Subject: Hand operator for side-hung windows

We make metal casement windows and need a hand-cranked operator. It screws to the inside of the frame and opens and shuts a side-hinged sash with one swinging arm. We will take 50,000 a year, one hand, in white.

It must fit our frame. Four M5 screws lie on one level line, in pairs at 98.4 and 120.7 mm centres. The sill board is 12 mm below that line, and the handle must turn full circle above it. The frame is open towards the sash from 4 mm above the line, and between the inner screws from 4 mm below it. With the sash shut there is 20 mm of room behind the frame's face.

The arm's end slides in a track under the sash, 15 mm wide and 4.5 mm high inside. Its slot is 9 mm wide, between lips 1.5 mm thick whose undersides are 9.5 mm above the screw line. Shut, the track's centre is in the plane of the frame's face. Pivot to slider is 228.6 mm. The pivot may stand up to 5 mm from the middle of the screws and 15 mm into the room. Trade handles for 5/16 inch serrated spindles should fit.

The arm must swing at least 100 degrees, in no more than nine turns. Moving a sash takes 30 N at the track, and the hand should then need no more than 30 N. Gusts push with 40 N, and the sash must stay where it is left, without a catch. People will pull 50 N on the handle against either end; nothing may bend. Allow for condensation and 7,000 openings.

We pack forty to a box, so 500 g each at most. Factory cost should stay under €6. The maker is a general hardware firm with presses, lathes, moulding, die casting, gear cutting, welding, heat treatment and coating, and suppliers of forgings, sintered parts, springs and fasteners.

The designer's answer:

**What the window asks of the drive**

Moving the sash takes 30 N × 0.2286 m = 6.9 N m at the arm, and a gust gives 9.1 N m. The hard case is a 50 N pull at the knob against the shut sash. With a 60 mm crank that is 3.0 N m, which I estimate becomes 21 N m at the arm when greased. I size the arm for 24 N m, or 105 N at the track, which takes about 57 N at the knob.

**Holding the sash without a catch**

1. *A single-start worm drives a gear on the arm.* A 5:1 bevel pair would be quick, but a gust would push back with 9.1 / 5 = 1.8 N m, or 30 N at the knob, so it needs a brake. A two-start worm of the same diameter needs friction of about 0.12 to hold, and grease gives about 0.1. With one start, module 1.25 and a 12.5 mm pitch diameter, the lead angle is 5.7°. With the friction of its thrust faces it holds down to about 0.06.

2. *The gear has 25 teeth.* The arm's 112° then takes 112 × 25 / 360 = 7.8 turns. With 29 teeth it would take just over nine.

**Getting the handle over the sill**

3. *The worm rises 35° into the room.* The crank's eye is the lowest part that swings and passes 25 mm above the sill, the least gap that ISO 13854 gives for fingers. The hub is about 21.5 mm above the sill, but it only turns on the spot. With the eye 31 mm nearer the housing it would pass at 7.7 mm and the knob at 13 mm, which can pinch them. At 30° the same crank would leave only 14 mm. The tilt makes the gear helical: 35° less the lead angle is 29.3°.

**An arm that shuts behind its own flange**

4. *The pivot is 13.5 mm into the room and 4.3 mm off the screws' middle.* The gear is 39.3 mm over its tips, so it stands 6 mm through the frame's face. Keeping it wholly in the room would put the pivot about 20 mm in, past the 15 mm limit.

5. *The arm is a dogleg.* A straight 15.5 mm arm that clears the flange's end would leave its tip 53 mm behind the frame's face. The dogleg needs about 17.5 mm. Its inner edge stops on the flange's end, 1.9 mm beyond the shut position, so the sash closes first. Open, it meets a ledge in the housing.

6. *The arm is C45 strip, 3 × 15.5 mm.* At the heel of the neck, 200 mm from the button, 105 N × 200 mm / 120 mm³ = 175 MPa. The R4 inside corners raise this to an estimated 310 MPa, against a yield of 340. A 12 mm strip would already have 290 MPa before the corners count.

**A hard gear on a soft arm**

7. *Gear and arm are separate.* Teeth cut in the 3 mm strip would be 3 mm wide. At 24 N m the teeth carry 24 / 0.0179 = 1,340 N. I estimate 620 MPa at the roots of 5 mm teeth, which becomes about 1,030 MPa at 3 mm, against about 860 allowed. So a case-hardened 16MnCr5 gear sits under the arm. Its knurled spigot is pressed through the arm's eye and staked, and the arm stays unhardened and flat.

8. *The gear's hub carries the helix's thrust.* It is 10.3 mm long and runs between two milled lands with 0.08 mm of end play. The shoulder pin is clamped only in the housing's floor, so riveting it doesn't pinch the gear.

**Taking up the worm's push**

9. *Both directions end on solid faces.* At 24 N m the worm pushes with about 1,530 N. Shutting, its collar bears on a brass plug: 1,530 N / 52 mm² = 29 MPa. Opening, a hardened washer moves 0.08 mm onto its seat in the housing.

10. *Two disc springs under that washer give drag only.* Their 52 N × 0.1 × 9 mm (the two mean face radii added) is about 0.05 N m, more than the 0.02 N m or so of the crank's own weight. The crank stays where it is left.

**A housing light and cheap enough**

11. *The housing is die-cast zinc, cored from below.* A solid box of 80 × 38 × 20 mm would weigh about 410 g, which leaves too little for the rest. The cost aim rules out a casting die with a slanted slide along the worm. The worm's chamber is cored from the mounting face, which can't be seen from the room, and then bored.

**A handle that comes off**

12. *The spindle is 7.95 mm with an 18-tooth spline.* The crank's 8 mm mouth and its spline share the bending. A set screw stands in a groove, so the crank can't slide off if the screw slackens a little. A hand that leans on the knob with 100 N, at its lowest, gives 100 N × 119 mm = 11.9 N m at the groove. That is 535 MPa even if the mouth took none of it, against a yield of about 600 in the steel's core. The groove's notch effect isn't in that sum and must be worked out. In the crank's zinc I estimate 150 MPa, against about 210.

**How each piece is made**

- Housing: die cast; bored, tapped and milled; powder coated with the bores and lands masked. It needs draft and stock on the machined faces.
- Arm: blanked and pierced, eye reamed, both holes countersunk, coated.
- Gear: cold forged, hobbed, case-hardened, ground, zinc plated. The lower hub stays below the tooth roots, so the hob runs through.
- Worm: cold headed, turned, threaded, splined, case-hardened, ground. It needs relief for the tools.
- Plug: turned from brass bar, slot milled.
- Pivot pin, track button, knob pin: cold headed.
- Crank and knob: die-cast zinc, powder coated.
- Bought: support washer 6 × 12 × 1.2, two disc springs 10 × 5.2 × 0.25, set screw M5 × 6 with thread lock.

**Order of assembly**

1. Press the arm on the gear and stake it; rivet on the track button.
2. Grease the boss; drop in the springs, washer and worm.
3. Screw the plug home, turn it back 30° for 0.08 mm of end play, and stake the rim into its slot.
4. Roll the gear and arm into mesh from the mounting face.
5. Push the pivot pin in from above and head it underneath.
6. Put the knob pin through the crank and press on the knob.
7. Fit the crank and tighten its set screw.

**Against the brief**

- Screw centres, 228.6 mm radius and pivot position: met.
- Frame opening: met at the teeth, 1 mm above the screw line, and at the arm, 6 mm above it. The button's tail is headed flush in a countersink under the arm, which leaves 6 − 0.5 = 5.5 mm when the button's head rests on the lips. A tail 1.5 mm proud would leave only 4 mm there and could touch the frame's edge.
- Room behind the face: met, about 17.5 mm of 20.
- Track: the sizes fit. The button can rise and fall an estimated 1.3 mm, more than its 0.5 mm of room, so it will rub on the lips; the life test must show the wear.
- Sill: met, 25 mm clear under the eye and 31 mm under the knob, so fingers clear the board under both.
- Swing and turns: met, 112° in 7.8 turns.
- Hand force: thread, thrust face and drag come to about 0.84 N m, or 14 N. With pivot and bearings I estimate 18 N greased, of the 30 N allowed, so met. **Missed if the grease is gone**: about 41 N. So a leaflet with each operator asks for the drive to be regreased, with the grease it was built with and the arm half open, through the cored opening in the mounting face, which the fully open arm covers; the test over 7,000 openings has to show how often, and that grease reaches the collar.
- Holding against gusts: met by calculation for a steady push, down to a friction of about 0.06. Repeated gusts can make a worm creep, so that needs a shaking test.
- A 50 N pull, shut: at a friction of 0.1, arm and tooth roots hold by calculation, with little margin in the arm's corners. Slicker grease passes more torque to the arm, so the corners are to be tested, and so is the teeth's point contact, at an estimated 3 GPa. At a friction of 0.06 I estimate 29 N m at the arm and 370 MPa in its corners, above the yield of 340, so they need a larger radius first.
- A 50 N pull, open: to be tested. At 57 N I estimate that the zinc yields locally at the roof's pivot hole, with a set of 0.001 mm. With slicker grease 50 N loads it more than that, so the roof must be thickened there.
- 7,000 openings: to be tested. The teeth touch in a point, at an estimated 2.2 GPa under gust load. If they pit, the gear must be throated to the worm.
- Condensation: to be tested. Nothing seals the slot; coatings, grease and a drain hole protect the drive.
- Trade handles: the diameter suits; the tooth count must be tried.
- One hand, in white: met; housing, arm, crank and knob are coated white.
- Mass: met by calculation, about 462 g against 500 g; a first set must be weighed.
- Cost: not costed. Cast and headed shapes, catalogue parts and the plain casting die serve it, but the €6 must be checked at 50,000 a year before release.

Two points stay open until the buyer answers. The button has about 2.4 mm of free play, or 3.6 mm when a gust overcomes the disc springs; if the sash may not move that far, backlash and bearing play must shrink. The staked plug makes worm and springs unserviceable; if they are to be replaced, it needs a removable lock.

Regreasing alters no piece if the grease reaches the collar, which must be tried before release; its interval can follow from the tests.

design.py (build123d, millimetres) builds the pieces and their assembly, and ends with product, the parts list, where each made piece names the folder of its shop programs. Its other words: bodies: what moves as one, the first standing still; joins: how the copies of a body hold; joints: a tree, each at 0 in the pose drawn; holds_by: the pair that keeps a setting, or hand, or load; flexible: thin and springy; stops: copies that meet at the end of a range; couples: gears, screws, belts and cables; order: each copy with the way it comes from, and how far; show: about six seconds of the product at work; stands: false if it is held, hung or bolted down; mounted: what a wall, door or bench holds; set: formed after fitting; part_of: the larger machine; yearly: how many are made in a year; spec: the ratings, loads, sizes and flows of such a product.

FILE: design.py
"""Face-mounted single-arm casement window operator: a crank turns a tilted worm, which swings a geared arm."""
from math import acos, asin, atan, atan2, comb, cos, degrees, hypot, pi, radians, sin, sqrt, tan

from build123d import *


# Worm drive. Housing and gear have their origin on the pivot, in the gear's middle plane.
MODULE, TEETH, SHIFT, PRESSURE, BACKLASH, GEAR_T = 1.25, 25, 0.4, 20, 0.05, 5  # gear and worm each give the backlash; the width is for the closing torque
TILT = 35  # of the worm against the arm's plane
WORM_PITCH_D, WORM_D, WORM_ROOT_D, WORM_CHAMFER = 12.5, 14.6, 9.4, 1.2  # one start, left hand
LEAD_ANGLE = degrees(asin(MODULE / WORM_PITCH_D))  # flat enough to hold the sash against wind
LEAD = round(pi * MODULE / cos(radians(LEAD_ANGLE)), 2)
HELIX = TILT - LEAD_ANGLE
PITCH_R = MODULE * TEETH / 2 / cos(radians(HELIX))
GEAR_POSE = 5.6  # of its teeth on the arm; the worm stands seven teeth of its spline further round
TIP_R = PITCH_R + (1 + SHIFT) * MODULE
CENTRES = round(PITCH_R + SHIFT * MODULE + WORM_PITCH_D / 2, 2)
WORM_AXIS = Pos(-CENTRES, 0, 0) * Rot(TILT - 90, 0, 0)  # z runs out along the worm from the mesh

# Worm, its springs and its plug; places are measured along the worm from the mesh.
# It runs between solid faces: shutting thrusts the collar against the plug, opening lands the thrust washer on its seat.
# The springs lie in a pocket under that still washer and give only the drag that keeps the crank where it is left.
JOURNAL_END, THRUST_FACE, THREAD_START, THREAD_END, COLLAR_START, COLLAR_END = -12.8, -6.6, -6.2, 6, 10, 11.5
JOURNAL_BORE, SPINDLE_BORE, BEARING_PLAY, COLLAR_D, RELIEF_D, RELIEF_R, LEAD_IN = 5, 8, 0.05, 12, 9, 0.5, 0.4
JOURNAL_D, SPINDLE_D = JOURNAL_BORE - BEARING_PLAY, SPINDLE_BORE - BEARING_PLAY  # a 5/16 inch spindle
SPLINE_MODULE, SPLINE_TEETH, SPLINE_SHIFT, SPLINE_PLAY = 0.4, 18, -0.1, 0.03  # the 5/16 inch spline of casement cranks; play on each flank and tip
SPLINE_D = SPLINE_MODULE * (SPLINE_TEETH + 2 + 2 * SPLINE_SHIFT)
GROOVE_D, GROOVE_W = 6.1, 3.9  # floor of the groove that takes the set screw's point and lets the hob run out
UNDERCUT_D, UNDERCUT_L = 7.5, 2  # the grinding wheel runs out here
WASHER_D, WASHER_BORE, WASHER_T = 12, 6, 1.2  # DIN 988 support washer
SPRING_D, SPRING_BORE, SPRING_T, SPRING_H = 10, 5.2, 0.25, 0.55  # DIN 2093 C disc spring, unloaded; two lie back to back
PRELOAD, WORM_PLAY, SEAT_PLAY = 0.35, 0.08, 0.2  # the pair presses with 52 N, for a drag of 0.05 N m, and never passes 0.43 of its 0.6 travel
PLUG_D, PLUG_PITCH, PLUG_L, PLUG_CHAMFER, PLUG_SLOT_W, PLUG_SLOT_DEPTH = 16, 1, 9.8, 0.6, 2, 1.5  # M16 x 1, nine turns engaged
WASHER_Z = THRUST_FACE - WASHER_T
SEAT, SEAT_D = WASHER_Z - WORM_PLAY, WASHER_D + SEAT_PLAY
POCKET, POCKET_D = WASHER_Z - 2 * SPRING_H + PRELOAD, SPRING_D + SEAT_PLAY
SPRING_DRAWN = SPRING_H - (PRELOAD - 0.1) / 2
CHAMBER_D, CHAMBER_FLOOR, TAP_END, JOURNAL_FLOOR = PLUG_D - PLUG_PITCH, THRUST_FACE, COLLAR_END - 2, JOURNAL_END - 0.5

# Housing
MOUNT_Y, MID_X, TOP = -13.5, 4.3, 9  # mounting face, middle of body and flange, top face
HEIGHT, WALL, DRAFT = 20, 2.2, 1
BOTTOM = TOP - HEIGHT
BODY_L, BODY_W, CORNER_R, EDGE_R, GUSSET_R = 80, 38.1, 4.5, 2.5, 4
FLANGE_L, FLANGE_T, FLANGE_R = 133, 5, 0.8
HOLE_PAIRS, HOLE_D, HOLE_Z = (98.4, 120.7), 5.5, -3.5  # 3-7/8 and 4-3/4 inch centres of steel casements, for M5 or No. 10 screws
BOSS_D, BOSS_START, BOSS_END, BOSS_HEEL_R, BOSS_RIM_R, BOSS_ROOT_R = 19.2, -1, 21.5, 5, 1, 0.8
SLOT_R, PAD_X, LEDGE_X, LEDGE_GAP = 20.6, 14, -16, 0.6
LAND_X, LAND_W, LAND_R, LAND_STOCK, END_PLAY = 1.5, 20, 4.5, 0.45, 0.08  # the gear's hub runs between milled lands; teeth and arm touch no zinc
PIVOT_BORE, PIVOT_PLAY = 8, 0.08  # play as ground: the pin's zinc takes up to 0.024 of it, and pressing the arm on the gear 0.01
PIVOT_SEAT, PIVOT_TAIL_BORE, PIVOT_BOSS_D, PIVOT_BOSS_END = -6.4, 6, 15, -8.8
WINDOW_W, WINDOW_H, WINDOW_Z, VENT_D, DRAIN_D, DRAIN_X, DRAIN_Y = 7.5, 5.8, 0.4, 3.4, 5, -26, 1
STAKE_W, STAKE_L = 1.8, 0.8

# Arm, and the gear's hub that carries it
REACH, ARM_W, ARM_SLOPE = 228.6, 15.5, 3.5
NECK_SLOPE, NECK_OFFSET, ELBOW_R, CROOK_R = -46, 6, 13, 4
SHOULDER_SLOPE = -20  # inside the housing the neck keeps the arm's full width past the heel, and only then turns to the eye
ARM_T, EYE_R, EYE_BORE, EYE_SINK, KNURL_GRIP, TAIL_PLAY = 3, 13, 16, 0.7, 0.06, 0.1
GEAR_FOOT_D, GEAR_FOOT_L, GEAR_NECK_D, GEAR_NECK_L, TOOTH_CHAMFER, DISH = 16, 1.3, 13, 1, 0.3, 0.6  # the hub stands out below the teeth and above the arm
ARM_TOP = GEAR_T / 2 + ARM_T
SPIGOT_R = (EYE_BORE + KNURL_GRIP) / 2  # the knurl's crests stand 0.4 over the eye's bore, but it is drawn plain
GEAR_FOOT, GEAR_TOP = -GEAR_T / 2 - GEAR_FOOT_L, ARM_TOP + GEAR_NECK_L
LAND_Z, LAND_GAP, LAND_DEPTH = (GEAR_FOOT + GEAR_TOP) / 2, GEAR_TOP - GEAR_FOOT + END_PLAY, GEAR_FOOT_D / 2 + 0.5 - MOUNT_Y
BUTTON_D = 14.5
BUTTON_T, BUTTON_NECK_D, BUTTON_NECK_L, BUTTON_BORE, BUTTON_SINK = 3, 8, 2.5, 5, 1.1  # the tail is headed flush, clear of the frame's edge

# Crank and knob
HUB_D, HUB_L, HUB_DOME, HUB_GAP, CRANK_EDGE_R = 16.6, 22.5, 0.8, 0.5, 0.6
CRANK_R = 60
CRANK_EYE_D, CRANK_EYE_L, CRANK_EYE_TOP, CRANK_CROWN, CRANK_POSE = 11, 9.5, 98, 0.6, -2  # the eye's height keeps fingers off the sill
CRANK_GUIDES = [  # Bezier controls of its arm, from hub to eye: radius and height of underside and of back, width, depth of the round belly
    (7.9, 5, -0.9, 5, 15.6, 7.3),
    (7.8, 21.5, -3, 25, 16.8, 5),
    (15.2, 32, 11, 35.5, 16.2, 1.6),
    (24, 65.5, 21, 70, 14, 2.4),
    (CRANK_R, 93.5, 57.5, 97, 9.8, 2)]
SCREW_D, SCREW_L, SCREW_Z = 5, 6, 7
KNOB_FOOT_D, KNOB_D, KNOB_L, KNOB_DOME = 11.2, 14.6, 21, 1.2
SOCKET_L, MOUTH_L, CHIP_ROOM = 16, 10, 5  # the room past the spindle holds over three times what the broach cuts
PILOT_D, PILOT_L = 6.7, 18.8  # drilled to the spline's crests, so that the broach cuts only the grooves
CRANK_EYE_BORE, EYE_PLAY, KNOB_BORE, KNOB_BORE_L, KNOB_PLAY, KNURL_L = 6, 0.12, 4.5, 13.5, 0.5, 12
HUB_START = BOSS_END + HUB_GAP
SPINDLE_END = HUB_START + SOCKET_L
GROOVE_Z, GROOVE_DEPTH = HUB_START + SCREW_Z, (SPINDLE_D - GROOVE_D) / 2
SPLINE_START = GROOVE_Z + GROOVE_W / 2

UP = (Align.CENTER, Align.CENTER, Align.MIN)
DOWN = (Align.CENTER, Align.CENTER, Align.MAX)


def polar(r, angle):
    return Vector(r * cos(radians(angle)), r * sin(radians(angle)))


def crossing(a, b):
    """Where two lines meet; each is (slope in degrees, offset to the left of the pivot)."""
    return (polar(a[1], b[0]) - polar(b[1], a[0])) / sin(radians(b[0] - a[0]))


def tangent(point, side):
    """The line from a point that touches the arm's eye."""
    return degrees(atan2(point.Y, point.X) - side * asin(EYE_R / point.length)), side * EYE_R


def drill_point(d):
    return d / 2 / tan(radians(59))


def revolved(profile):
    """A round body from its (radius, z) corners; a third number rounds that corner."""
    with BuildPart() as body:
        with BuildSketch(Plane.XZ) as half:
            Polygon([corner[:2] for corner in profile], align=None)
            for r, z, *radius in profile:
                if radius:
                    fillet(half.vertices().sort_by_distance((r, z, 0))[0], *radius)
        revolve(axis=Axis.Z)
    return body.part


def domed(foot_d, rim_d, length, dome):
    """The hub or the knob: a cone with a domed top and rounded rims."""
    with BuildPart() as body:
        with BuildSketch(Plane.XZ) as half:
            with BuildLine():
                Polyline((0, length + dome), (0, 0), (foot_d / 2, 0), (rim_d / 2, length))
                TangentArc((0, length + dome), (rim_d / 2, length), tangent=(1, 0))
            make_face()
            fillet(half.vertices().sort_by(Axis.X)[-2:], CRANK_EDGE_R)
        revolve(axis=Axis.Z)
    return body.part


def toothed(module, teeth, shift, helix=0, backlash=0, addendum=1, dedendum=1.25):
    """The outline of a wheel with involute teeth, one of them on +x."""
    pitch_r, step = module * teeth / 2 / cos(radians(helix)), 360 / teeth
    tip, root = pitch_r + (shift + addendum) * module, pitch_r + (shift - dedendum) * module
    alpha = atan(tan(radians(PRESSURE)) / cos(radians(helix)))
    at_pitch = (pi / 2 + 2 * shift * tan(radians(PRESSURE))) / teeth - backlash / 2 / pitch_r

    def half_tooth(r):
        here = acos(min(pitch_r * cos(alpha) / r, 1))
        return degrees(at_pitch + tan(alpha) - alpha - tan(here) + here)

    radii = [root + (tip - root) * i / 4 for i in range(5)]
    with BuildSketch() as wheel:
        with BuildLine():
            for i in range(teeth):
                rise, fall = [Spline([polar(r, i * step + side * half_tooth(r)) for r in radii]) for side in (-1, 1)]
                RadiusArc(rise @ 1, fall @ 1, -tip)
                RadiusArc(fall @ 0, polar(root, (i + 1) * step - half_tooth(root)), -root)
        make_face()
    return wheel.sketch.face()


# The shut arm lies against the tip of the flange, the open arm flat against a ledge in the slot.
INNER_EDGE = Vector(MID_X + FLANGE_L / 2, MOUNT_Y).dot(polar(1, ARM_SLOPE + 90))
CENTRE_LINE = INNER_EDGE - ARM_W / 2
TIP = polar(sqrt(REACH**2 - CENTRE_LINE**2), ARM_SLOPE) + polar(CENTRE_LINE, ARM_SLOPE + 90)
CROOK = crossing((ARM_SLOPE, INNER_EDGE), (NECK_SLOPE, NECK_OFFSET + ARM_W))
SHOULDER = crossing((SHOULDER_SLOPE, EYE_R), (NECK_SLOPE, NECK_OFFSET + ARM_W))
ELBOW = crossing((ARM_SLOPE, INNER_EDGE - ARM_W), (NECK_SLOPE, NECK_OFFSET))
HEEL = crossing((0, MOUNT_Y - 0.5), (NECK_SLOPE, NECK_OFFSET))
STOP_SLOPE = tangent(Vector(-SLOT_R, MOUNT_Y), -1)[0]
SWING = round(tangent(HEEL, -1)[0] - STOP_SLOPE, 1)


def housing_body():
    """The outside of the casting: box, flange and the worm's boss."""
    base = Plane(origin=(MID_X, MOUNT_Y, BOTTOM))
    ear, back = BODY_L / 2 + GUSSET_R + 2, FLANGE_T - 0.1
    with BuildPart() as body:
        with BuildSketch(base) as plan:
            half = [(ear, -FLANGE_T), (ear, back), (BODY_L / 2, back), (BODY_L / 2, BODY_W)]
            Polygon(half + [(-x, y) for x, y in reversed(half)], align=None)
            fillet(plan.vertices().group_by(Axis.Y)[1].sort_by(Axis.X)[1:3], GUSSET_R)
            fillet(plan.vertices().group_by(Axis.Y)[-1], CORNER_R)
        extrude(amount=HEIGHT, taper=DRAFT)
        fillet(body.edges().group_by(Axis.Z)[-1].filter_by(lambda e: e.center().Y > MOUNT_Y), EDGE_R)
        with BuildPart() as flange:
            with BuildSketch(base):
                RectangleRounded(FLANGE_L, 2 * FLANGE_T, FLANGE_R + 0.6)
            extrude(amount=HEIGHT, taper=DRAFT)
            fillet(flange.edges().group_by(Axis.Z)[-1], FLANGE_R)
        split(bisect_by=Plane.XZ.offset(-MOUNT_Y), keep=Keep.BOTTOM)
        with BuildPart() as boss:
            with BuildSketch(Plane(WORM_AXIS).offset(BOSS_START)):
                with BuildLine():  # round above, with drafted cheeks below
                    arc = CenterArc((0, 0), BOSS_D / 2, 183, 174)
                    Polyline(arc @ 1, arc @ 1 + (arc % 1) * 8, arc @ 0 - (arc % 0) * 8, arc @ 0)
                make_face()
            extrude(amount=BOSS_END - BOSS_START)
            ends = boss.faces().sort_by(Axis(WORM_AXIS))
            fillet(ends[-1].edges().sort_by(Axis.Z)[1:], BOSS_RIM_R)
            fillet(ends[0].edges().sort_by(Axis.Z)[1:], BOSS_HEEL_R)
        fillet(body.edges(Select.NEW).filter_by(lambda e: e.center().Z > TOP - EDGE_R), BOSS_ROOT_R)
        with Locations(WORM_AXIS * Pos(0, 0, BOSS_END)):  # room for the crank's hub
            Cylinder(HUB_D / 2 + HUB_GAP, HUB_L, align=UP, mode=Mode.SUBTRACT)
    return body.part


def gear_slot():
    """The cast room for gear and arm, open to the mounting face, with a pad in its roof over the pivot"""
    mouth, slope = Plane.XZ.offset(-MOUNT_Y), tan(radians(DRAFT))
    flare = -MOUNT_Y * slope
    floor, pad, roof = GEAR_FOOT + LAND_STOCK - flare, GEAR_TOP - LAND_STOCK + flare, TOP - WALL + flare
    right, depth = MID_X + BODY_L / 2 - WALL, BODY_W - WALL - 0.3
    with BuildPart() as slot:
        with BuildSketch(mouth) as section:
            Polygon((-SLOT_R, floor), (right, floor), (right, roof), (PAD_X + roof - pad, roof), (PAD_X, pad), (-SLOT_R, pad), align=None)
            fillet(section.vertices(), 1)
        extrude(amount=-depth, taper=DRAFT)
        with BuildPart(mode=Mode.SUBTRACT):  # a ledge above the teeth, whose slanted end stops the open arm
            with BuildSketch(mouth), Locations((LEDGE_X, GEAR_T / 2 + LEDGE_GAP + flare)):
                RectangleRounded(TOP, TOP, 0.4, align=(Align.MAX, Align.MIN))
            extrude(amount=-BODY_W, taper=-DRAFT)
            split(bisect_by=Plane((-SLOT_R, MOUNT_Y, 0), z_dir=polar(1, STOP_SLOPE - 90)))
        with BuildSketch() as plan:  # follows the gear past the worm's barrel
            with Locations((-SLOT_R, MOUNT_Y)):
                Rectangle(BODY_L, depth + 0.1, align=Align.MIN)
            fillet(plan.vertices().group_by(Axis.Y)[-1].sort_by(Axis.X)[0], SLOT_R)
        extrude(amount=HEIGHT, both=True, mode=Mode.INTERSECT)
        fillet(slot.edges().filter_by(lambda e: abs(e.center().Y - MOUNT_Y - depth) < 0.01), 0.5)
        for inward, width in ((0, 8), (4, 4)):  # flares for the neck of the shut arm
            with BuildSketch(mouth.offset(-inward)), Locations((right - 5 + width / 2, (floor + roof) / 2)):
                Rectangle(width, roof - floor - 2 * inward * slope)
        loft()
    return slot.part


def under_pocket():
    """Cores the housing from below, round gear case, worm barrel and pivot boss"""
    ceiling = GEAR_FOOT + LAND_STOCK - WALL
    with BuildPart() as pocket:
        with BuildSketch(Plane((MID_X, MOUNT_Y + BODY_W / 2, BOTTOM))):
            RectangleRounded(BODY_L - 2 * WALL, BODY_W - 2 * WALL, CORNER_R - WALL)
        extrude(amount=2 - BOTTOM, taper=2 * DRAFT)
        with BuildSketch(Plane.XY.offset(TOP)):  # the gear case leaves the corner under the barrel free
            Polygon((-BODY_L, -BODY_W), (BODY_L, -BODY_W), (BODY_L, BODY_W), (-SLOT_R + 2.5, BODY_W), (-SLOT_R + 2.5, 16.5), (-CENTRES, 4.5), (-BODY_L, 4.5), align=None)
        extrude(amount=ceiling - TOP, taper=2 * DRAFT, mode=Mode.SUBTRACT)
        fillet(pocket.edges().filter_by_position(Axis.Z, ceiling - 0.01, ceiling + 0.01), 0.5)
        with BuildSketch(Plane.XY.offset(PIVOT_BOSS_END)):  # the pivot's boss and its rib carry the gear's thrust to the skirts
            Circle(PIVOT_BOSS_D / 2)
            Rectangle(WALL, 2 * BODY_W)
        extrude(amount=ceiling - PIVOT_BOSS_END, taper=-2 * DRAFT, mode=Mode.SUBTRACT)
        with Locations(WORM_AXIS * Pos(0, 0, CHAMBER_FLOOR - WALL)):
            Cylinder(BOSS_D / 2 + 0.2, BODY_L, align=UP, mode=Mode.SUBTRACT)
        with BuildSketch(Plane((-CENTRES, MOUNT_Y, ceiling))):  # a rib carries the inner bearing
            Rectangle(JOURNAL_BORE + 2 * WALL, -2 * MOUNT_Y)
        extrude(amount=BOTTOM - ceiling, taper=2 * DRAFT, mode=Mode.SUBTRACT)
        with Locations((DRAIN_X, DRAIN_Y, BOTTOM)):  # cores the foot of the worm's chamber and drains it of condensation
            Cone(DRAIN_D / 2, DRAIN_D / 2 - 0.3, 8, align=UP)
    return pocket.part


def chamber_cores(reach=18.5, vent_reach=4):
    """The window passes above the washer's seat and the vent enters the bearing's blind end: seat and bearing stay whole."""
    mouth = Plane.XZ.offset(-MOUNT_Y)
    with BuildPart() as cores:
        with BuildSketch(mouth), Locations((-CENTRES - WINDOW_W + 1, WINDOW_Z)):
            RectangleRounded(WINDOW_W, WINDOW_H, 1, align=Align.MIN)
        extrude(amount=-reach, taper=DRAFT)
        with BuildSketch(mouth), Locations((-CENTRES, JOURNAL_FLOOR * sin(radians(TILT)))):
            Circle(VENT_D / 2)
        extrude(amount=-vent_reach, taper=DRAFT)
    return cores.part


def hub_lands():
    """A milled pocket that skims floor and roof of the slot, so that the gear's hub runs between two flat faces"""
    with BuildPart() as lands:
        with BuildSketch(Plane.XZ.offset(-MOUNT_Y)), Locations((LAND_X, LAND_Z)):
            RectangleRounded(LAND_W + 2 * LAND_R, LAND_GAP, LAND_R)
        extrude(amount=-LAND_DEPTH)
    return lands.part


def screw_holes():
    with BuildPart() as holes:
        with Locations([Pos(MID_X + side * pair / 2, MOUNT_Y, HOLE_Z) * Rot(-90, 0, 0) for pair in HOLE_PAIRS for side in (1, -1)]):
            Cylinder(HOLE_D / 2, FLANGE_T + 0.5, align=UP)
    return holes.part


def bored_housing():
    """The housing before it is staked."""
    body, cores = housing_body(), [under_pocket(), gear_slot(), chamber_cores(), hub_lands(), screw_holes()]
    worm_bore = revolved([(0, JOURNAL_FLOOR), (JOURNAL_BORE / 2, JOURNAL_FLOOR), (JOURNAL_BORE / 2, POCKET), (POCKET_D / 2, POCKET), (POCKET_D / 2, SEAT),
                          (SEAT_D / 2, SEAT), (SEAT_D / 2, CHAMBER_FLOOR), (CHAMBER_D / 2, CHAMBER_FLOOR), (CHAMBER_D / 2, TAP_END),
                          (PLUG_D / 2, TAP_END), (PLUG_D / 2, BOSS_END + 1), (0, BOSS_END + 1)])
    with BuildPart() as housing:
        add(body)
        add(cores, mode=Mode.SUBTRACT)
        add(WORM_AXIS * worm_bore, mode=Mode.SUBTRACT)
        with Locations((0, 0, TOP)):
            CounterBoreHole(PIVOT_TAIL_BORE / 2, PIVOT_BORE / 2, TOP - PIVOT_SEAT)
    return housing.part


def make_housing():
    bored = bored_housing()
    rim = [WORM_AXIS * Rot(0, 0, side) * Pos(PLUG_D / 2, 0, BOSS_END) for side in (0, 180)]
    with BuildPart() as housing:
        add(bored)
        with Locations(rim):  # the rim is staked into both ends of the plug's slot
            Box(2 * STAKE_L, STAKE_W, STAKE_L, align=DOWN, mode=Mode.SUBTRACT)
            with Locations((0, 0, -STAKE_L)):
                Box(2 * STAKE_L, STAKE_W, STAKE_L, align=DOWN)
    return housing.part


def gear_blank(spigot, stock=0):
    """Wheel and hub, with the given corners at the spigot's end; a dish round the spigot lets the arm lie flat."""
    face, edge, low, high = GEAR_T / 2, TOOTH_CHAMFER, GEAR_FOOT - stock, GEAR_TOP + stock
    return revolved([(0, low), (GEAR_FOOT_D / 2, low, edge), (GEAR_FOOT_D / 2, -face, RELIEF_R), (TIP_R - edge, -face), (TIP_R, edge - face),
                     (TIP_R, face - edge), (TIP_R - edge, face), (SPIGOT_R + 2, face), (SPIGOT_R + 1, face - DISH), (SPIGOT_R, face - DISH, RELIEF_R),
                     *spigot, (GEAR_NECK_D / 2, high, edge), (0, high)])


def hobbed(blank):
    reach = GEAR_TOP + 1
    twist = degrees(2 * reach * tan(radians(HELIX)) / PITCH_R)
    section = Pos(0, 0, -reach) * Rot(0, 0, -twist / 2) * toothed(MODULE, TEETH, SHIFT, HELIX, BACKLASH, addendum=1.1)
    with BuildPart() as gear:
        add(blank)
        add(Solid.extrude_linear_with_rotation(section, (0, 0, 0), (0, 0, 2 * reach), twist), mode=Mode.INTERSECT)
        with Locations((0, 0, GEAR_TOP)):
            CounterSinkHole(PIVOT_BORE / 2, PIVOT_BORE / 2 + LEAD_IN, counter_sink_angle=90)
    return gear.part


def make_gear():
    """Its hard, knurled spigot is pressed through the arm's eye, and its soft end is staked into the countersink."""
    return hobbed(gear_blank([(SPIGOT_R, ARM_TOP - EYE_SINK), (SPIGOT_R + EYE_SINK, ARM_TOP), (GEAR_NECK_D / 2, ARM_TOP)]))

def make_arm():
    lower, across = tangent(HEEL, -1), polar(ARM_W / 2, ARM_SLOPE + 90)
    with BuildPart() as arm:
        with BuildSketch():
            with BuildLine():
                inner = FilletPolyline(polar(EYE_R, SHOULDER_SLOPE + 90), SHOULDER, CROOK, TIP + across, radius=(ELBOW_R, CROOK_R))
                outer = FilletPolyline(polar(lower[1], lower[0] + 90), HEEL, ELBOW, TIP - across, radius=(CROOK_R, ELBOW_R))
                ThreePointArc(TIP + across, TIP + polar(ARM_W / 2, ARM_SLOPE), TIP - across)
                ThreePointArc(inner @ 0, (-EYE_R, 0), outer @ 0)
            make_face()
        extrude(amount=ARM_T)
        with Locations(Pos(TIP.X, TIP.Y, 0) * Rot(180, 0, 0)):
            CounterSinkHole(BUTTON_BORE / 2, BUTTON_BORE / 2 + BUTTON_SINK, counter_sink_angle=90)
        with Locations((0, 0, ARM_T)):
            CounterSinkHole(EYE_BORE / 2, EYE_BORE / 2 + EYE_SINK, counter_sink_angle=90)
    return arm.part

def riveted(shank, head_d, head_h):
    """A shank whose tail, at its first corner, is headed over."""
    z = shank[0][1]
    return revolved([(0, z - head_h), (head_d / 2, z - head_h, 0.6 * head_h), (head_d / 2, z), *shank])


BUTTON_SHANK = [((BUTTON_BORE - TAIL_PLAY) / 2, -ARM_T), ((BUTTON_BORE - TAIL_PLAY) / 2, 0), (BUTTON_NECK_D / 2, 0), (BUTTON_NECK_D / 2, BUTTON_NECK_L, 0.4),
                (BUTTON_D / 2, BUTTON_NECK_L, 0.5), (BUTTON_D / 2, BUTTON_NECK_L + BUTTON_T, 0.8), (0, BUTTON_NECK_L + BUTTON_T)]
PIN_R = (PIVOT_BORE - PIVOT_PLAY) / 2
PIVOT_SHANK = [((PIVOT_TAIL_BORE - TAIL_PLAY) / 2, PIVOT_BOSS_END), ((PIVOT_TAIL_BORE - TAIL_PLAY) / 2, PIVOT_SEAT),
               (PIN_R - LEAD_IN, PIVOT_SEAT), (PIN_R, PIVOT_SEAT + LEAD_IN), (PIN_R, TOP, 0.3), (0, TOP)]


def make_track_button():
    """Its tail is headed flush into the countersink under the arm."""
    tail_r, end = BUTTON_SHANK[0]
    return revolved([(0, end), (BUTTON_BORE / 2 + BUTTON_SINK, end), (tail_r, end + BUTTON_SINK + TAIL_PLAY / 2), *BUTTON_SHANK[1:]])


def make_pivot_pin():
    """A shoulder rivet: it is clamped in the floor alone, so the gear stays free."""
    return riveted(PIVOT_SHANK, 8.8, 2)


def groove_width(d):
    return LEAD / 2 + BACKLASH + (d - WORM_PITCH_D) * tan(radians(PRESSURE))


def make_worm():
    groove_start = GROOVE_Z - GROOVE_W / 2
    shaft = revolved([(0, JOURNAL_END), (JOURNAL_D / 2 - LEAD_IN, JOURNAL_END), (JOURNAL_D / 2, JOURNAL_END + LEAD_IN), (JOURNAL_D / 2, THRUST_FACE, RELIEF_R),
                      (RELIEF_D / 2, THRUST_FACE), (RELIEF_D / 2, COLLAR_START, RELIEF_R), (COLLAR_D / 2, COLLAR_START), (COLLAR_D / 2, COLLAR_END),
                      (UNDERCUT_D / 2, COLLAR_END, RELIEF_R), (UNDERCUT_D / 2, COLLAR_END + UNDERCUT_L / 2), (SPINDLE_D / 2, COLLAR_END + UNDERCUT_L),
                      (SPINDLE_D / 2, groove_start - GROOVE_DEPTH), (GROOVE_D / 2, groove_start), (GROOVE_D / 2, SPLINE_START), (0, SPLINE_START)])
    spline_blank = revolved([(0, SPLINE_START), (GROOVE_D / 2, SPLINE_START), (GROOVE_D / 2 + 2, SPLINE_START + 2),
                             (SPLINE_D / 2 + 1, SPINDLE_END - 1 - LEAD_IN), (SPLINE_D / 2 - LEAD_IN, SPINDLE_END), (0, SPINDLE_END)])
    with BuildPart() as spline:
        extrude(Pos(0, 0, SPLINE_START) * toothed(SPLINE_MODULE, SPLINE_TEETH, SPLINE_SHIFT), amount=SOCKET_L, dir=(0, 0, 1))
        add(spline_blank, mode=Mode.INTERSECT)
    with BuildPart() as groove:
        with BuildSketch(Plane.XZ):
            flank = [(d / 2, groove_width(d) / 2) for d in (WORM_D + 0.4, WORM_ROOT_D)]
            Polygon(flank + [(r, -z) for r, z in reversed(flank)], align=None)
        sweep(path=Edge.make_helix(LEAD, LEAD, WORM_PITCH_D / 2, lefthand=True), is_frenet=True)
    with BuildPart() as worm:
        with Locations((0, 0, THREAD_START)):
            Cylinder(WORM_D / 2, THREAD_END - THREAD_START, align=UP)
        chamfer(worm.edges().filter_by(GeomType.CIRCLE), WORM_CHAMFER)
        for turn in range(-2, 3):
            add(Pos(0, 0, (turn - 0.5) * LEAD) * groove.part, mode=Mode.SUBTRACT)
        add([shaft, spline.part])
    return worm.part


def make_thrust_washer():
    with BuildPart() as washer:
        Cylinder(WASHER_D / 2, WASHER_T, align=UP)
        Hole(WASHER_BORE / 2)
    return washer.part


def make_disc_spring():
    """Drawn squeezed, but for 0.1 by which the pair stands into the thrust washer"""
    return revolved([(SPRING_D / 2, 0), (SPRING_D / 2, SPRING_T), (SPRING_BORE / 2, SPRING_DRAWN), (SPRING_BORE / 2, SPRING_DRAWN - SPRING_T)])


def make_bearing_plug():
    with BuildPart() as plug:
        Cylinder(PLUG_D / 2, PLUG_L, align=UP)
        chamfer(plug.edges().filter_by(GeomType.CIRCLE), PLUG_CHAMFER)
        with Locations(Rot(180, 0, 0)):
            CounterSinkHole(SPINDLE_BORE / 2, SPINDLE_BORE / 2 + LEAD_IN, counter_sink_angle=90)
        with Locations((0, 0, PLUG_L)):  # takes the driver, then the stakes
            Box(PLUG_D, PLUG_SLOT_W, PLUG_SLOT_DEPTH, align=DOWN, mode=Mode.SUBTRACT)
    return plug.part


def crank_body():
    hub = domed(HUB_D, HUB_D, HUB_L, HUB_DOME)
    with BuildPart() as crank:
        add(hub)
        for t in [i / 12 for i in range(13)]:
            weights = [comb(4, i) * t**i * (1 - t) ** (4 - i) for i in range(5)]
            x0, z0, x1, z1, width, belly = [sum(w * size for w, size in zip(weights, sizes)) for sizes in zip(*CRANK_GUIDES)]
            edge = hypot(x1 - x0, z1 - z0) - CRANK_CROWN
            with BuildSketch(Plane((x0, 0, z0), x_dir=(0, 1, 0), z_dir=(z1 - z0, 0, x0 - x1))):
                with BuildLine():
                    crown = SagittaArc((-width / 2, edge), (width / 2, edge), CRANK_CROWN)
                    under = SagittaArc((width / 2, belly), (-width / 2, belly), belly)
                    Line(crown @ 1, under @ 0)
                    Line(under @ 1, crown @ 0)
                make_face()
        loft()
        with BuildPart() as eye:
            with Locations((CRANK_R, 0, CRANK_EYE_TOP)):
                Cylinder(CRANK_EYE_D / 2, CRANK_EYE_L, align=DOWN)
            fillet(eye.edges().filter_by(GeomType.CIRCLE), CRANK_EDGE_R)
    return crank.part


def socket_core():
    """The cast hole in the hub; its end takes the broach's chips"""
    r, depth = GROOVE_D / 2, SOCKET_L + CHIP_ROOM
    return revolved([(0, 0), (r + depth * tan(radians(DRAFT)), 0), (r, depth, 0.5), (0, depth)])


def socket_spline():
    return Rot(0, 0, 90) * toothed(SPLINE_MODULE, SPLINE_TEETH, SPLINE_SHIFT, 0, -2 * SPLINE_PLAY, 1 + SPLINE_PLAY / SPLINE_MODULE, 0.5)


def crank_socket():
    """The reamed mouth fits the spindle and the broached spline its teeth; together they take the bending"""
    r = SPINDLE_BORE / 2
    reamed = revolved([(0, 0), (r + LEAD_IN, 0), (r, LEAD_IN), (r, MOUTH_L), (0, MOUTH_L + drill_point(SPINDLE_BORE))])
    pilot = revolved([(0, 0), (PILOT_D / 2, 0), (PILOT_D / 2, PILOT_L), (0, PILOT_L + drill_point(PILOT_D))])
    core, section = socket_core(), Pos(0, 0, MOUTH_L) * socket_spline()
    with BuildPart() as socket:
        extrude(section, amount=SOCKET_L + 0.3 - MOUTH_L, dir=(0, 0, 1))
        add([core, pilot, reamed])
    return socket.part


def make_crank():
    body, socket = crank_body(), crank_socket()
    with BuildPart() as crank:
        add(body)
        add(socket, mode=Mode.SUBTRACT)
        with Locations((CRANK_R, 0, CRANK_EYE_TOP)):
            Hole(CRANK_EYE_BORE / 2, CRANK_EYE_L)
        with Locations(Pos(0, 0, SCREW_Z) * Rot(90, 0, 0)):
            Cylinder(SCREW_D / 2, HUB_D, align=UP, mode=Mode.SUBTRACT)
    return crank.part


def cast_knob():
    body = domed(KNOB_FOOT_D, KNOB_D, KNOB_L, KNOB_DOME)
    core = revolved([(0, 0), (KNOB_BORE / 2 - 0.2, 0), (KNOB_BORE / 2 - 0.65, KNOB_L - 1.5, 1), (0, KNOB_L - 1.5)])
    with BuildPart() as knob:
        add(body)
        add(core, mode=Mode.SUBTRACT)
    return knob.part


def make_knob():
    casting = cast_knob()
    hole = revolved([(0, 0), (KNOB_BORE / 2, 0), (KNOB_BORE / 2, KNOB_BORE_L), (0, KNOB_BORE_L + drill_point(KNOB_BORE))])
    with BuildPart() as knob:
        add(casting)
        add(hole, mode=Mode.SUBTRACT)
    return knob.part


def make_knob_pin():
    """The knob is pressed on its knurled tail as far as the shoulder, which sets the end play"""
    r, shoulder = (CRANK_EYE_BORE - EYE_PLAY) / 2, CRANK_EYE_L + KNOB_PLAY
    tail = KNOB_BORE / 2 + 0.03  # the knurl's crests stand 0.3 over the knob's bore, but it is drawn plain
    end = shoulder + KNURL_L
    return revolved([(0, -1.5), (4, -1.5, 0.8), (4, 0), (r, 0), (r, shoulder), (tail, shoulder), (tail, end - 1), (tail - 0.3, end), (0, end)])


def make_set_screw():
    with BuildPart() as screw:
        Cylinder(SCREW_D / 2, SCREW_L, align=DOWN)
        chamfer(screw.edges().sort_by(Axis.Z)[0], 0.6)
        with BuildSketch():
            RegularPolygon(1.25, 6, major_radius=False)
        extrude(amount=-2.3, mode=Mode.SUBTRACT)
    return screw.part


PIVOT = Pos(0, 0, -BOTTOM)
SHAFT = PIVOT * WORM_AXIS
CRANK = SHAFT * Pos(0, 0, HUB_START) * Rot(0, 0, CRANK_POSE - 90)
GRIP = CRANK * Pos(CRANK_R, 0, CRANK_EYE_TOP)

if __name__ == "__main__":
    spring = make_disc_spring()
    assembly = Compound(children=[
        PIVOT * make_housing(),  # Housing-1
        PIVOT * make_pivot_pin(),  # Pivot pin-1
        PIVOT * Rot(0, 0, GEAR_POSE) * make_gear(),  # Gear-1
        PIVOT * Pos(0, 0, GEAR_T / 2) * make_arm(),  # Arm-1
        PIVOT * Pos(TIP.X, TIP.Y, ARM_TOP) * make_track_button(),  # Track button-1
        SHAFT * Pos(0, 0, POCKET) * spring,  # Disc spring-1
        SHAFT * Pos(0, 0, POCKET + 2 * SPRING_DRAWN) * Rot(180, 0, 0) * spring,  # Disc spring-2
        SHAFT * Pos(0, 0, WASHER_Z) * make_thrust_washer(),  # Thrust washer-1
        SHAFT * Rot(0, 0, CRANK_POSE - GEAR_POSE * TEETH) * make_worm(),  # Worm-1
        SHAFT * Pos(0, 0, COLLAR_END) * make_bearing_plug(),  # Bearing plug-1
        CRANK * make_crank(),  # Crank-1
        CRANK * Pos(0, -GROOVE_D / 2 - SCREW_L, SCREW_Z) * Rot(90, 0, 0) * make_set_screw(),  # Set screw-1
        GRIP * Pos(0, 0, -CRANK_EYE_L - KNOB_PLAY / 2) * make_knob_pin(),  # Knob pin-1
        GRIP * Pos(0, 0, KNOB_PLAY / 2) * make_knob(),  # Knob-1
    ])

WHITE, OUT = "#ecebe0 paint", Plane(SHAFT).z_dir
product = {
    "name": "casement window operator",
    "yearly": 50000,
    "pieces": {
        "Housing": {"folder": "housing", "material": "zinc", "finish": WHITE, "set": True,
                    "threads": [{"male": False, "d": PLUG_D, "pitch": PLUG_PITCH, "from": (WORM_AXIS * Pos(0, 0, BOSS_END)).position, "to": (WORM_AXIS * Pos(0, 0, TAP_END)).position}]},
        "Pivot pin": {"folder": "pivot_pin", "material": "cold-heading steel C10C", "finish": WHITE, "set": True},  # only its two ends are painted, the tail after riveting
        "Gear": {"folder": "gear", "material": "case-hardening steel 16MnCr5", "finish": "zinc steel", "set": True},
        "Arm": {"folder": "arm", "material": "steel C45", "finish": WHITE},
        "Track button": {"folder": "track_button", "material": "cold-heading steel C10C", "finish": WHITE, "set": True},  # its tail is touched up after riveting
        "Thrust washer": {"bought": "support washer 6 x 12 x 1.2, hardened, DIN 988 SS", "material": "spring steel, 46 HRC", "finish": "phosphated, dark grey", "grams": 0.8},
        "Disc spring": {"bought": "disc spring DIN 2093 C, 10 x 5.2 x 0.25, 58 N", "material": "spring steel 51CrV4", "finish": "phosphated, dark grey", "grams": 0.11, "flexible": True},
        "Worm": {"folder": "worm", "material": "case-hardening steel 16MnCr5", "finish": "phosphated, dark grey"},
        "Bearing plug": {"folder": "bearing_plug", "material": "brass C360", "finish": "brass",
                         "threads": [{"male": True, "d": PLUG_D, "pitch": PLUG_PITCH, "from": [0, 0, 0], "to": [0, 0, PLUG_L]}]},
        "Crank": {"folder": "crank", "material": "zinc", "finish": WHITE},
        "Set screw": {"bought": "ISO4026 M5x6, with thread lock", "finish": "zinc steel"},
        "Knob pin": {"folder": "knob_pin", "material": "cold-heading steel C10C", "finish": "zinc steel"},
        "Knob": {"folder": "knob", "material": "zinc", "finish": WHITE},
    },
    "bodies": {
        "housing": ["Housing-1", "Pivot pin-1", "Thrust washer-1", "Disc spring-1", "Disc spring-2", "Bearing plug-1"],
        "crank": ["Worm-1", "Crank-1", "Set screw-1"],
        "knob": ["Knob-1", "Knob pin-1"],
        "arm": ["Arm-1", "Gear-1", "Track button-1"],
    },
    "joins": [["Pivot pin-1", "Housing-1", "stake"], ["Housing-1", "Bearing plug-1", "stake"], ["Track button-1", "Arm-1", "stake"],
              ["Knob pin-1", "Knob-1", "press"], ["Gear-1", "Arm-1", "press"], ["Gear-1", "Arm-1", "stake"]],
    "joints": [
        {"name": "crank", "type": "hinge", "on": "housing", "moves": "crank", "at": SHAFT.position, "axis": OUT, "range": [0, SWING * TEETH], "holds_by": ["Thrust washer-1", "Worm-1"]},
        {"name": "knob", "type": "hinge", "on": "crank", "moves": "knob", "at": GRIP.position, "axis": OUT},
        {"name": "arm", "type": "hinge", "on": "housing", "moves": "arm", "at": PIVOT.position, "axis": [0, 0, 1], "range": [-SWING, 0]},
    ],
    "couples": [{"follows": "arm", "drive": "crank", "ratio": -1 / TEETH, "between": ["Gear-1", "Worm-1"]}],
    "stops": [{"joint": "arm", "at": end, "between": ["Arm-1", "Housing-1"]} for end in (0, -SWING)],  # in a window the sash stops first
    "order": [  # spring, worm, teeth and pivot are greased as they go in
        {"put": ["Housing-1"]},
        {"put": ["Disc spring-1"], "from": OUT, "travel": 40},
        {"put": ["Disc spring-2"], "from": OUT, "travel": 40},
        {"put": ["Thrust washer-1"], "from": OUT, "travel": 40},
        {"put": ["Worm-1"], "from": OUT, "travel": 45},
        {"put": ["Bearing plug-1"], "from": OUT, "travel": 35},  # screwed home, turned back 30 degrees for the worm's end play, and staked
        {"group": "gear arm", "steps": [
            {"put": ["Gear-1"]},
            {"put": ["Arm-1"], "from": [0, 0, 1], "travel": 10},
            {"put": ["Track button-1"], "from": [0, 0, 1], "travel": 15}]},
        {"put": ["@gear arm"], "path": [[2.5, -0.8, 0], [0, -45, 0]]},
        {"put": ["Pivot pin-1"], "from": [0, 0, 1], "travel": 30},
        {"group": "handle", "steps": [
            {"put": ["Crank-1"]},
            {"put": ["Knob pin-1"], "from": -OUT, "travel": 25},
            {"put": ["Knob-1"], "from": OUT, "travel": 20}]},
        {"put": ["@handle"], "from": OUT, "travel": 25},
        {"put": ["Set screw-1"], "from": -Plane(CRANK).y_dir, "travel": 15},
    ],
    "show": [{"move": {"crank": 90 * TEETH}, "seconds": 3.5, "steady": True}, {"move": {"crank": 0}, "seconds": 3, "steady": True}],
    "stands": False,
    "mounted": ["Housing-1"],  # by four screws into the window's frame
    "part_of": "casement window",
    "spec": {
        "size": [298, None, None],
        "mates": [["Housing-1", f"holes {pair}"] for pair in HOLE_PAIRS],
        "work": [{"drive": "crank", "by": "hand", "out": "arm", "travel": 90, "newtons": 9000}],
        "loads": [{"joint": "crank", "newton_metres": 3.4},  # the closing torque, and what it gives at arm and button against the shut sash
                  {"joint": "arm", "newton_metres": 24}, {"on": "Track button-1", "newtons": 105, "way": [0, -1, 0]},
                  {"on": "Knob-1", "newtons": 100, "way": [0, 0, -1]}],  # a hand that leans on the knob
    },
}
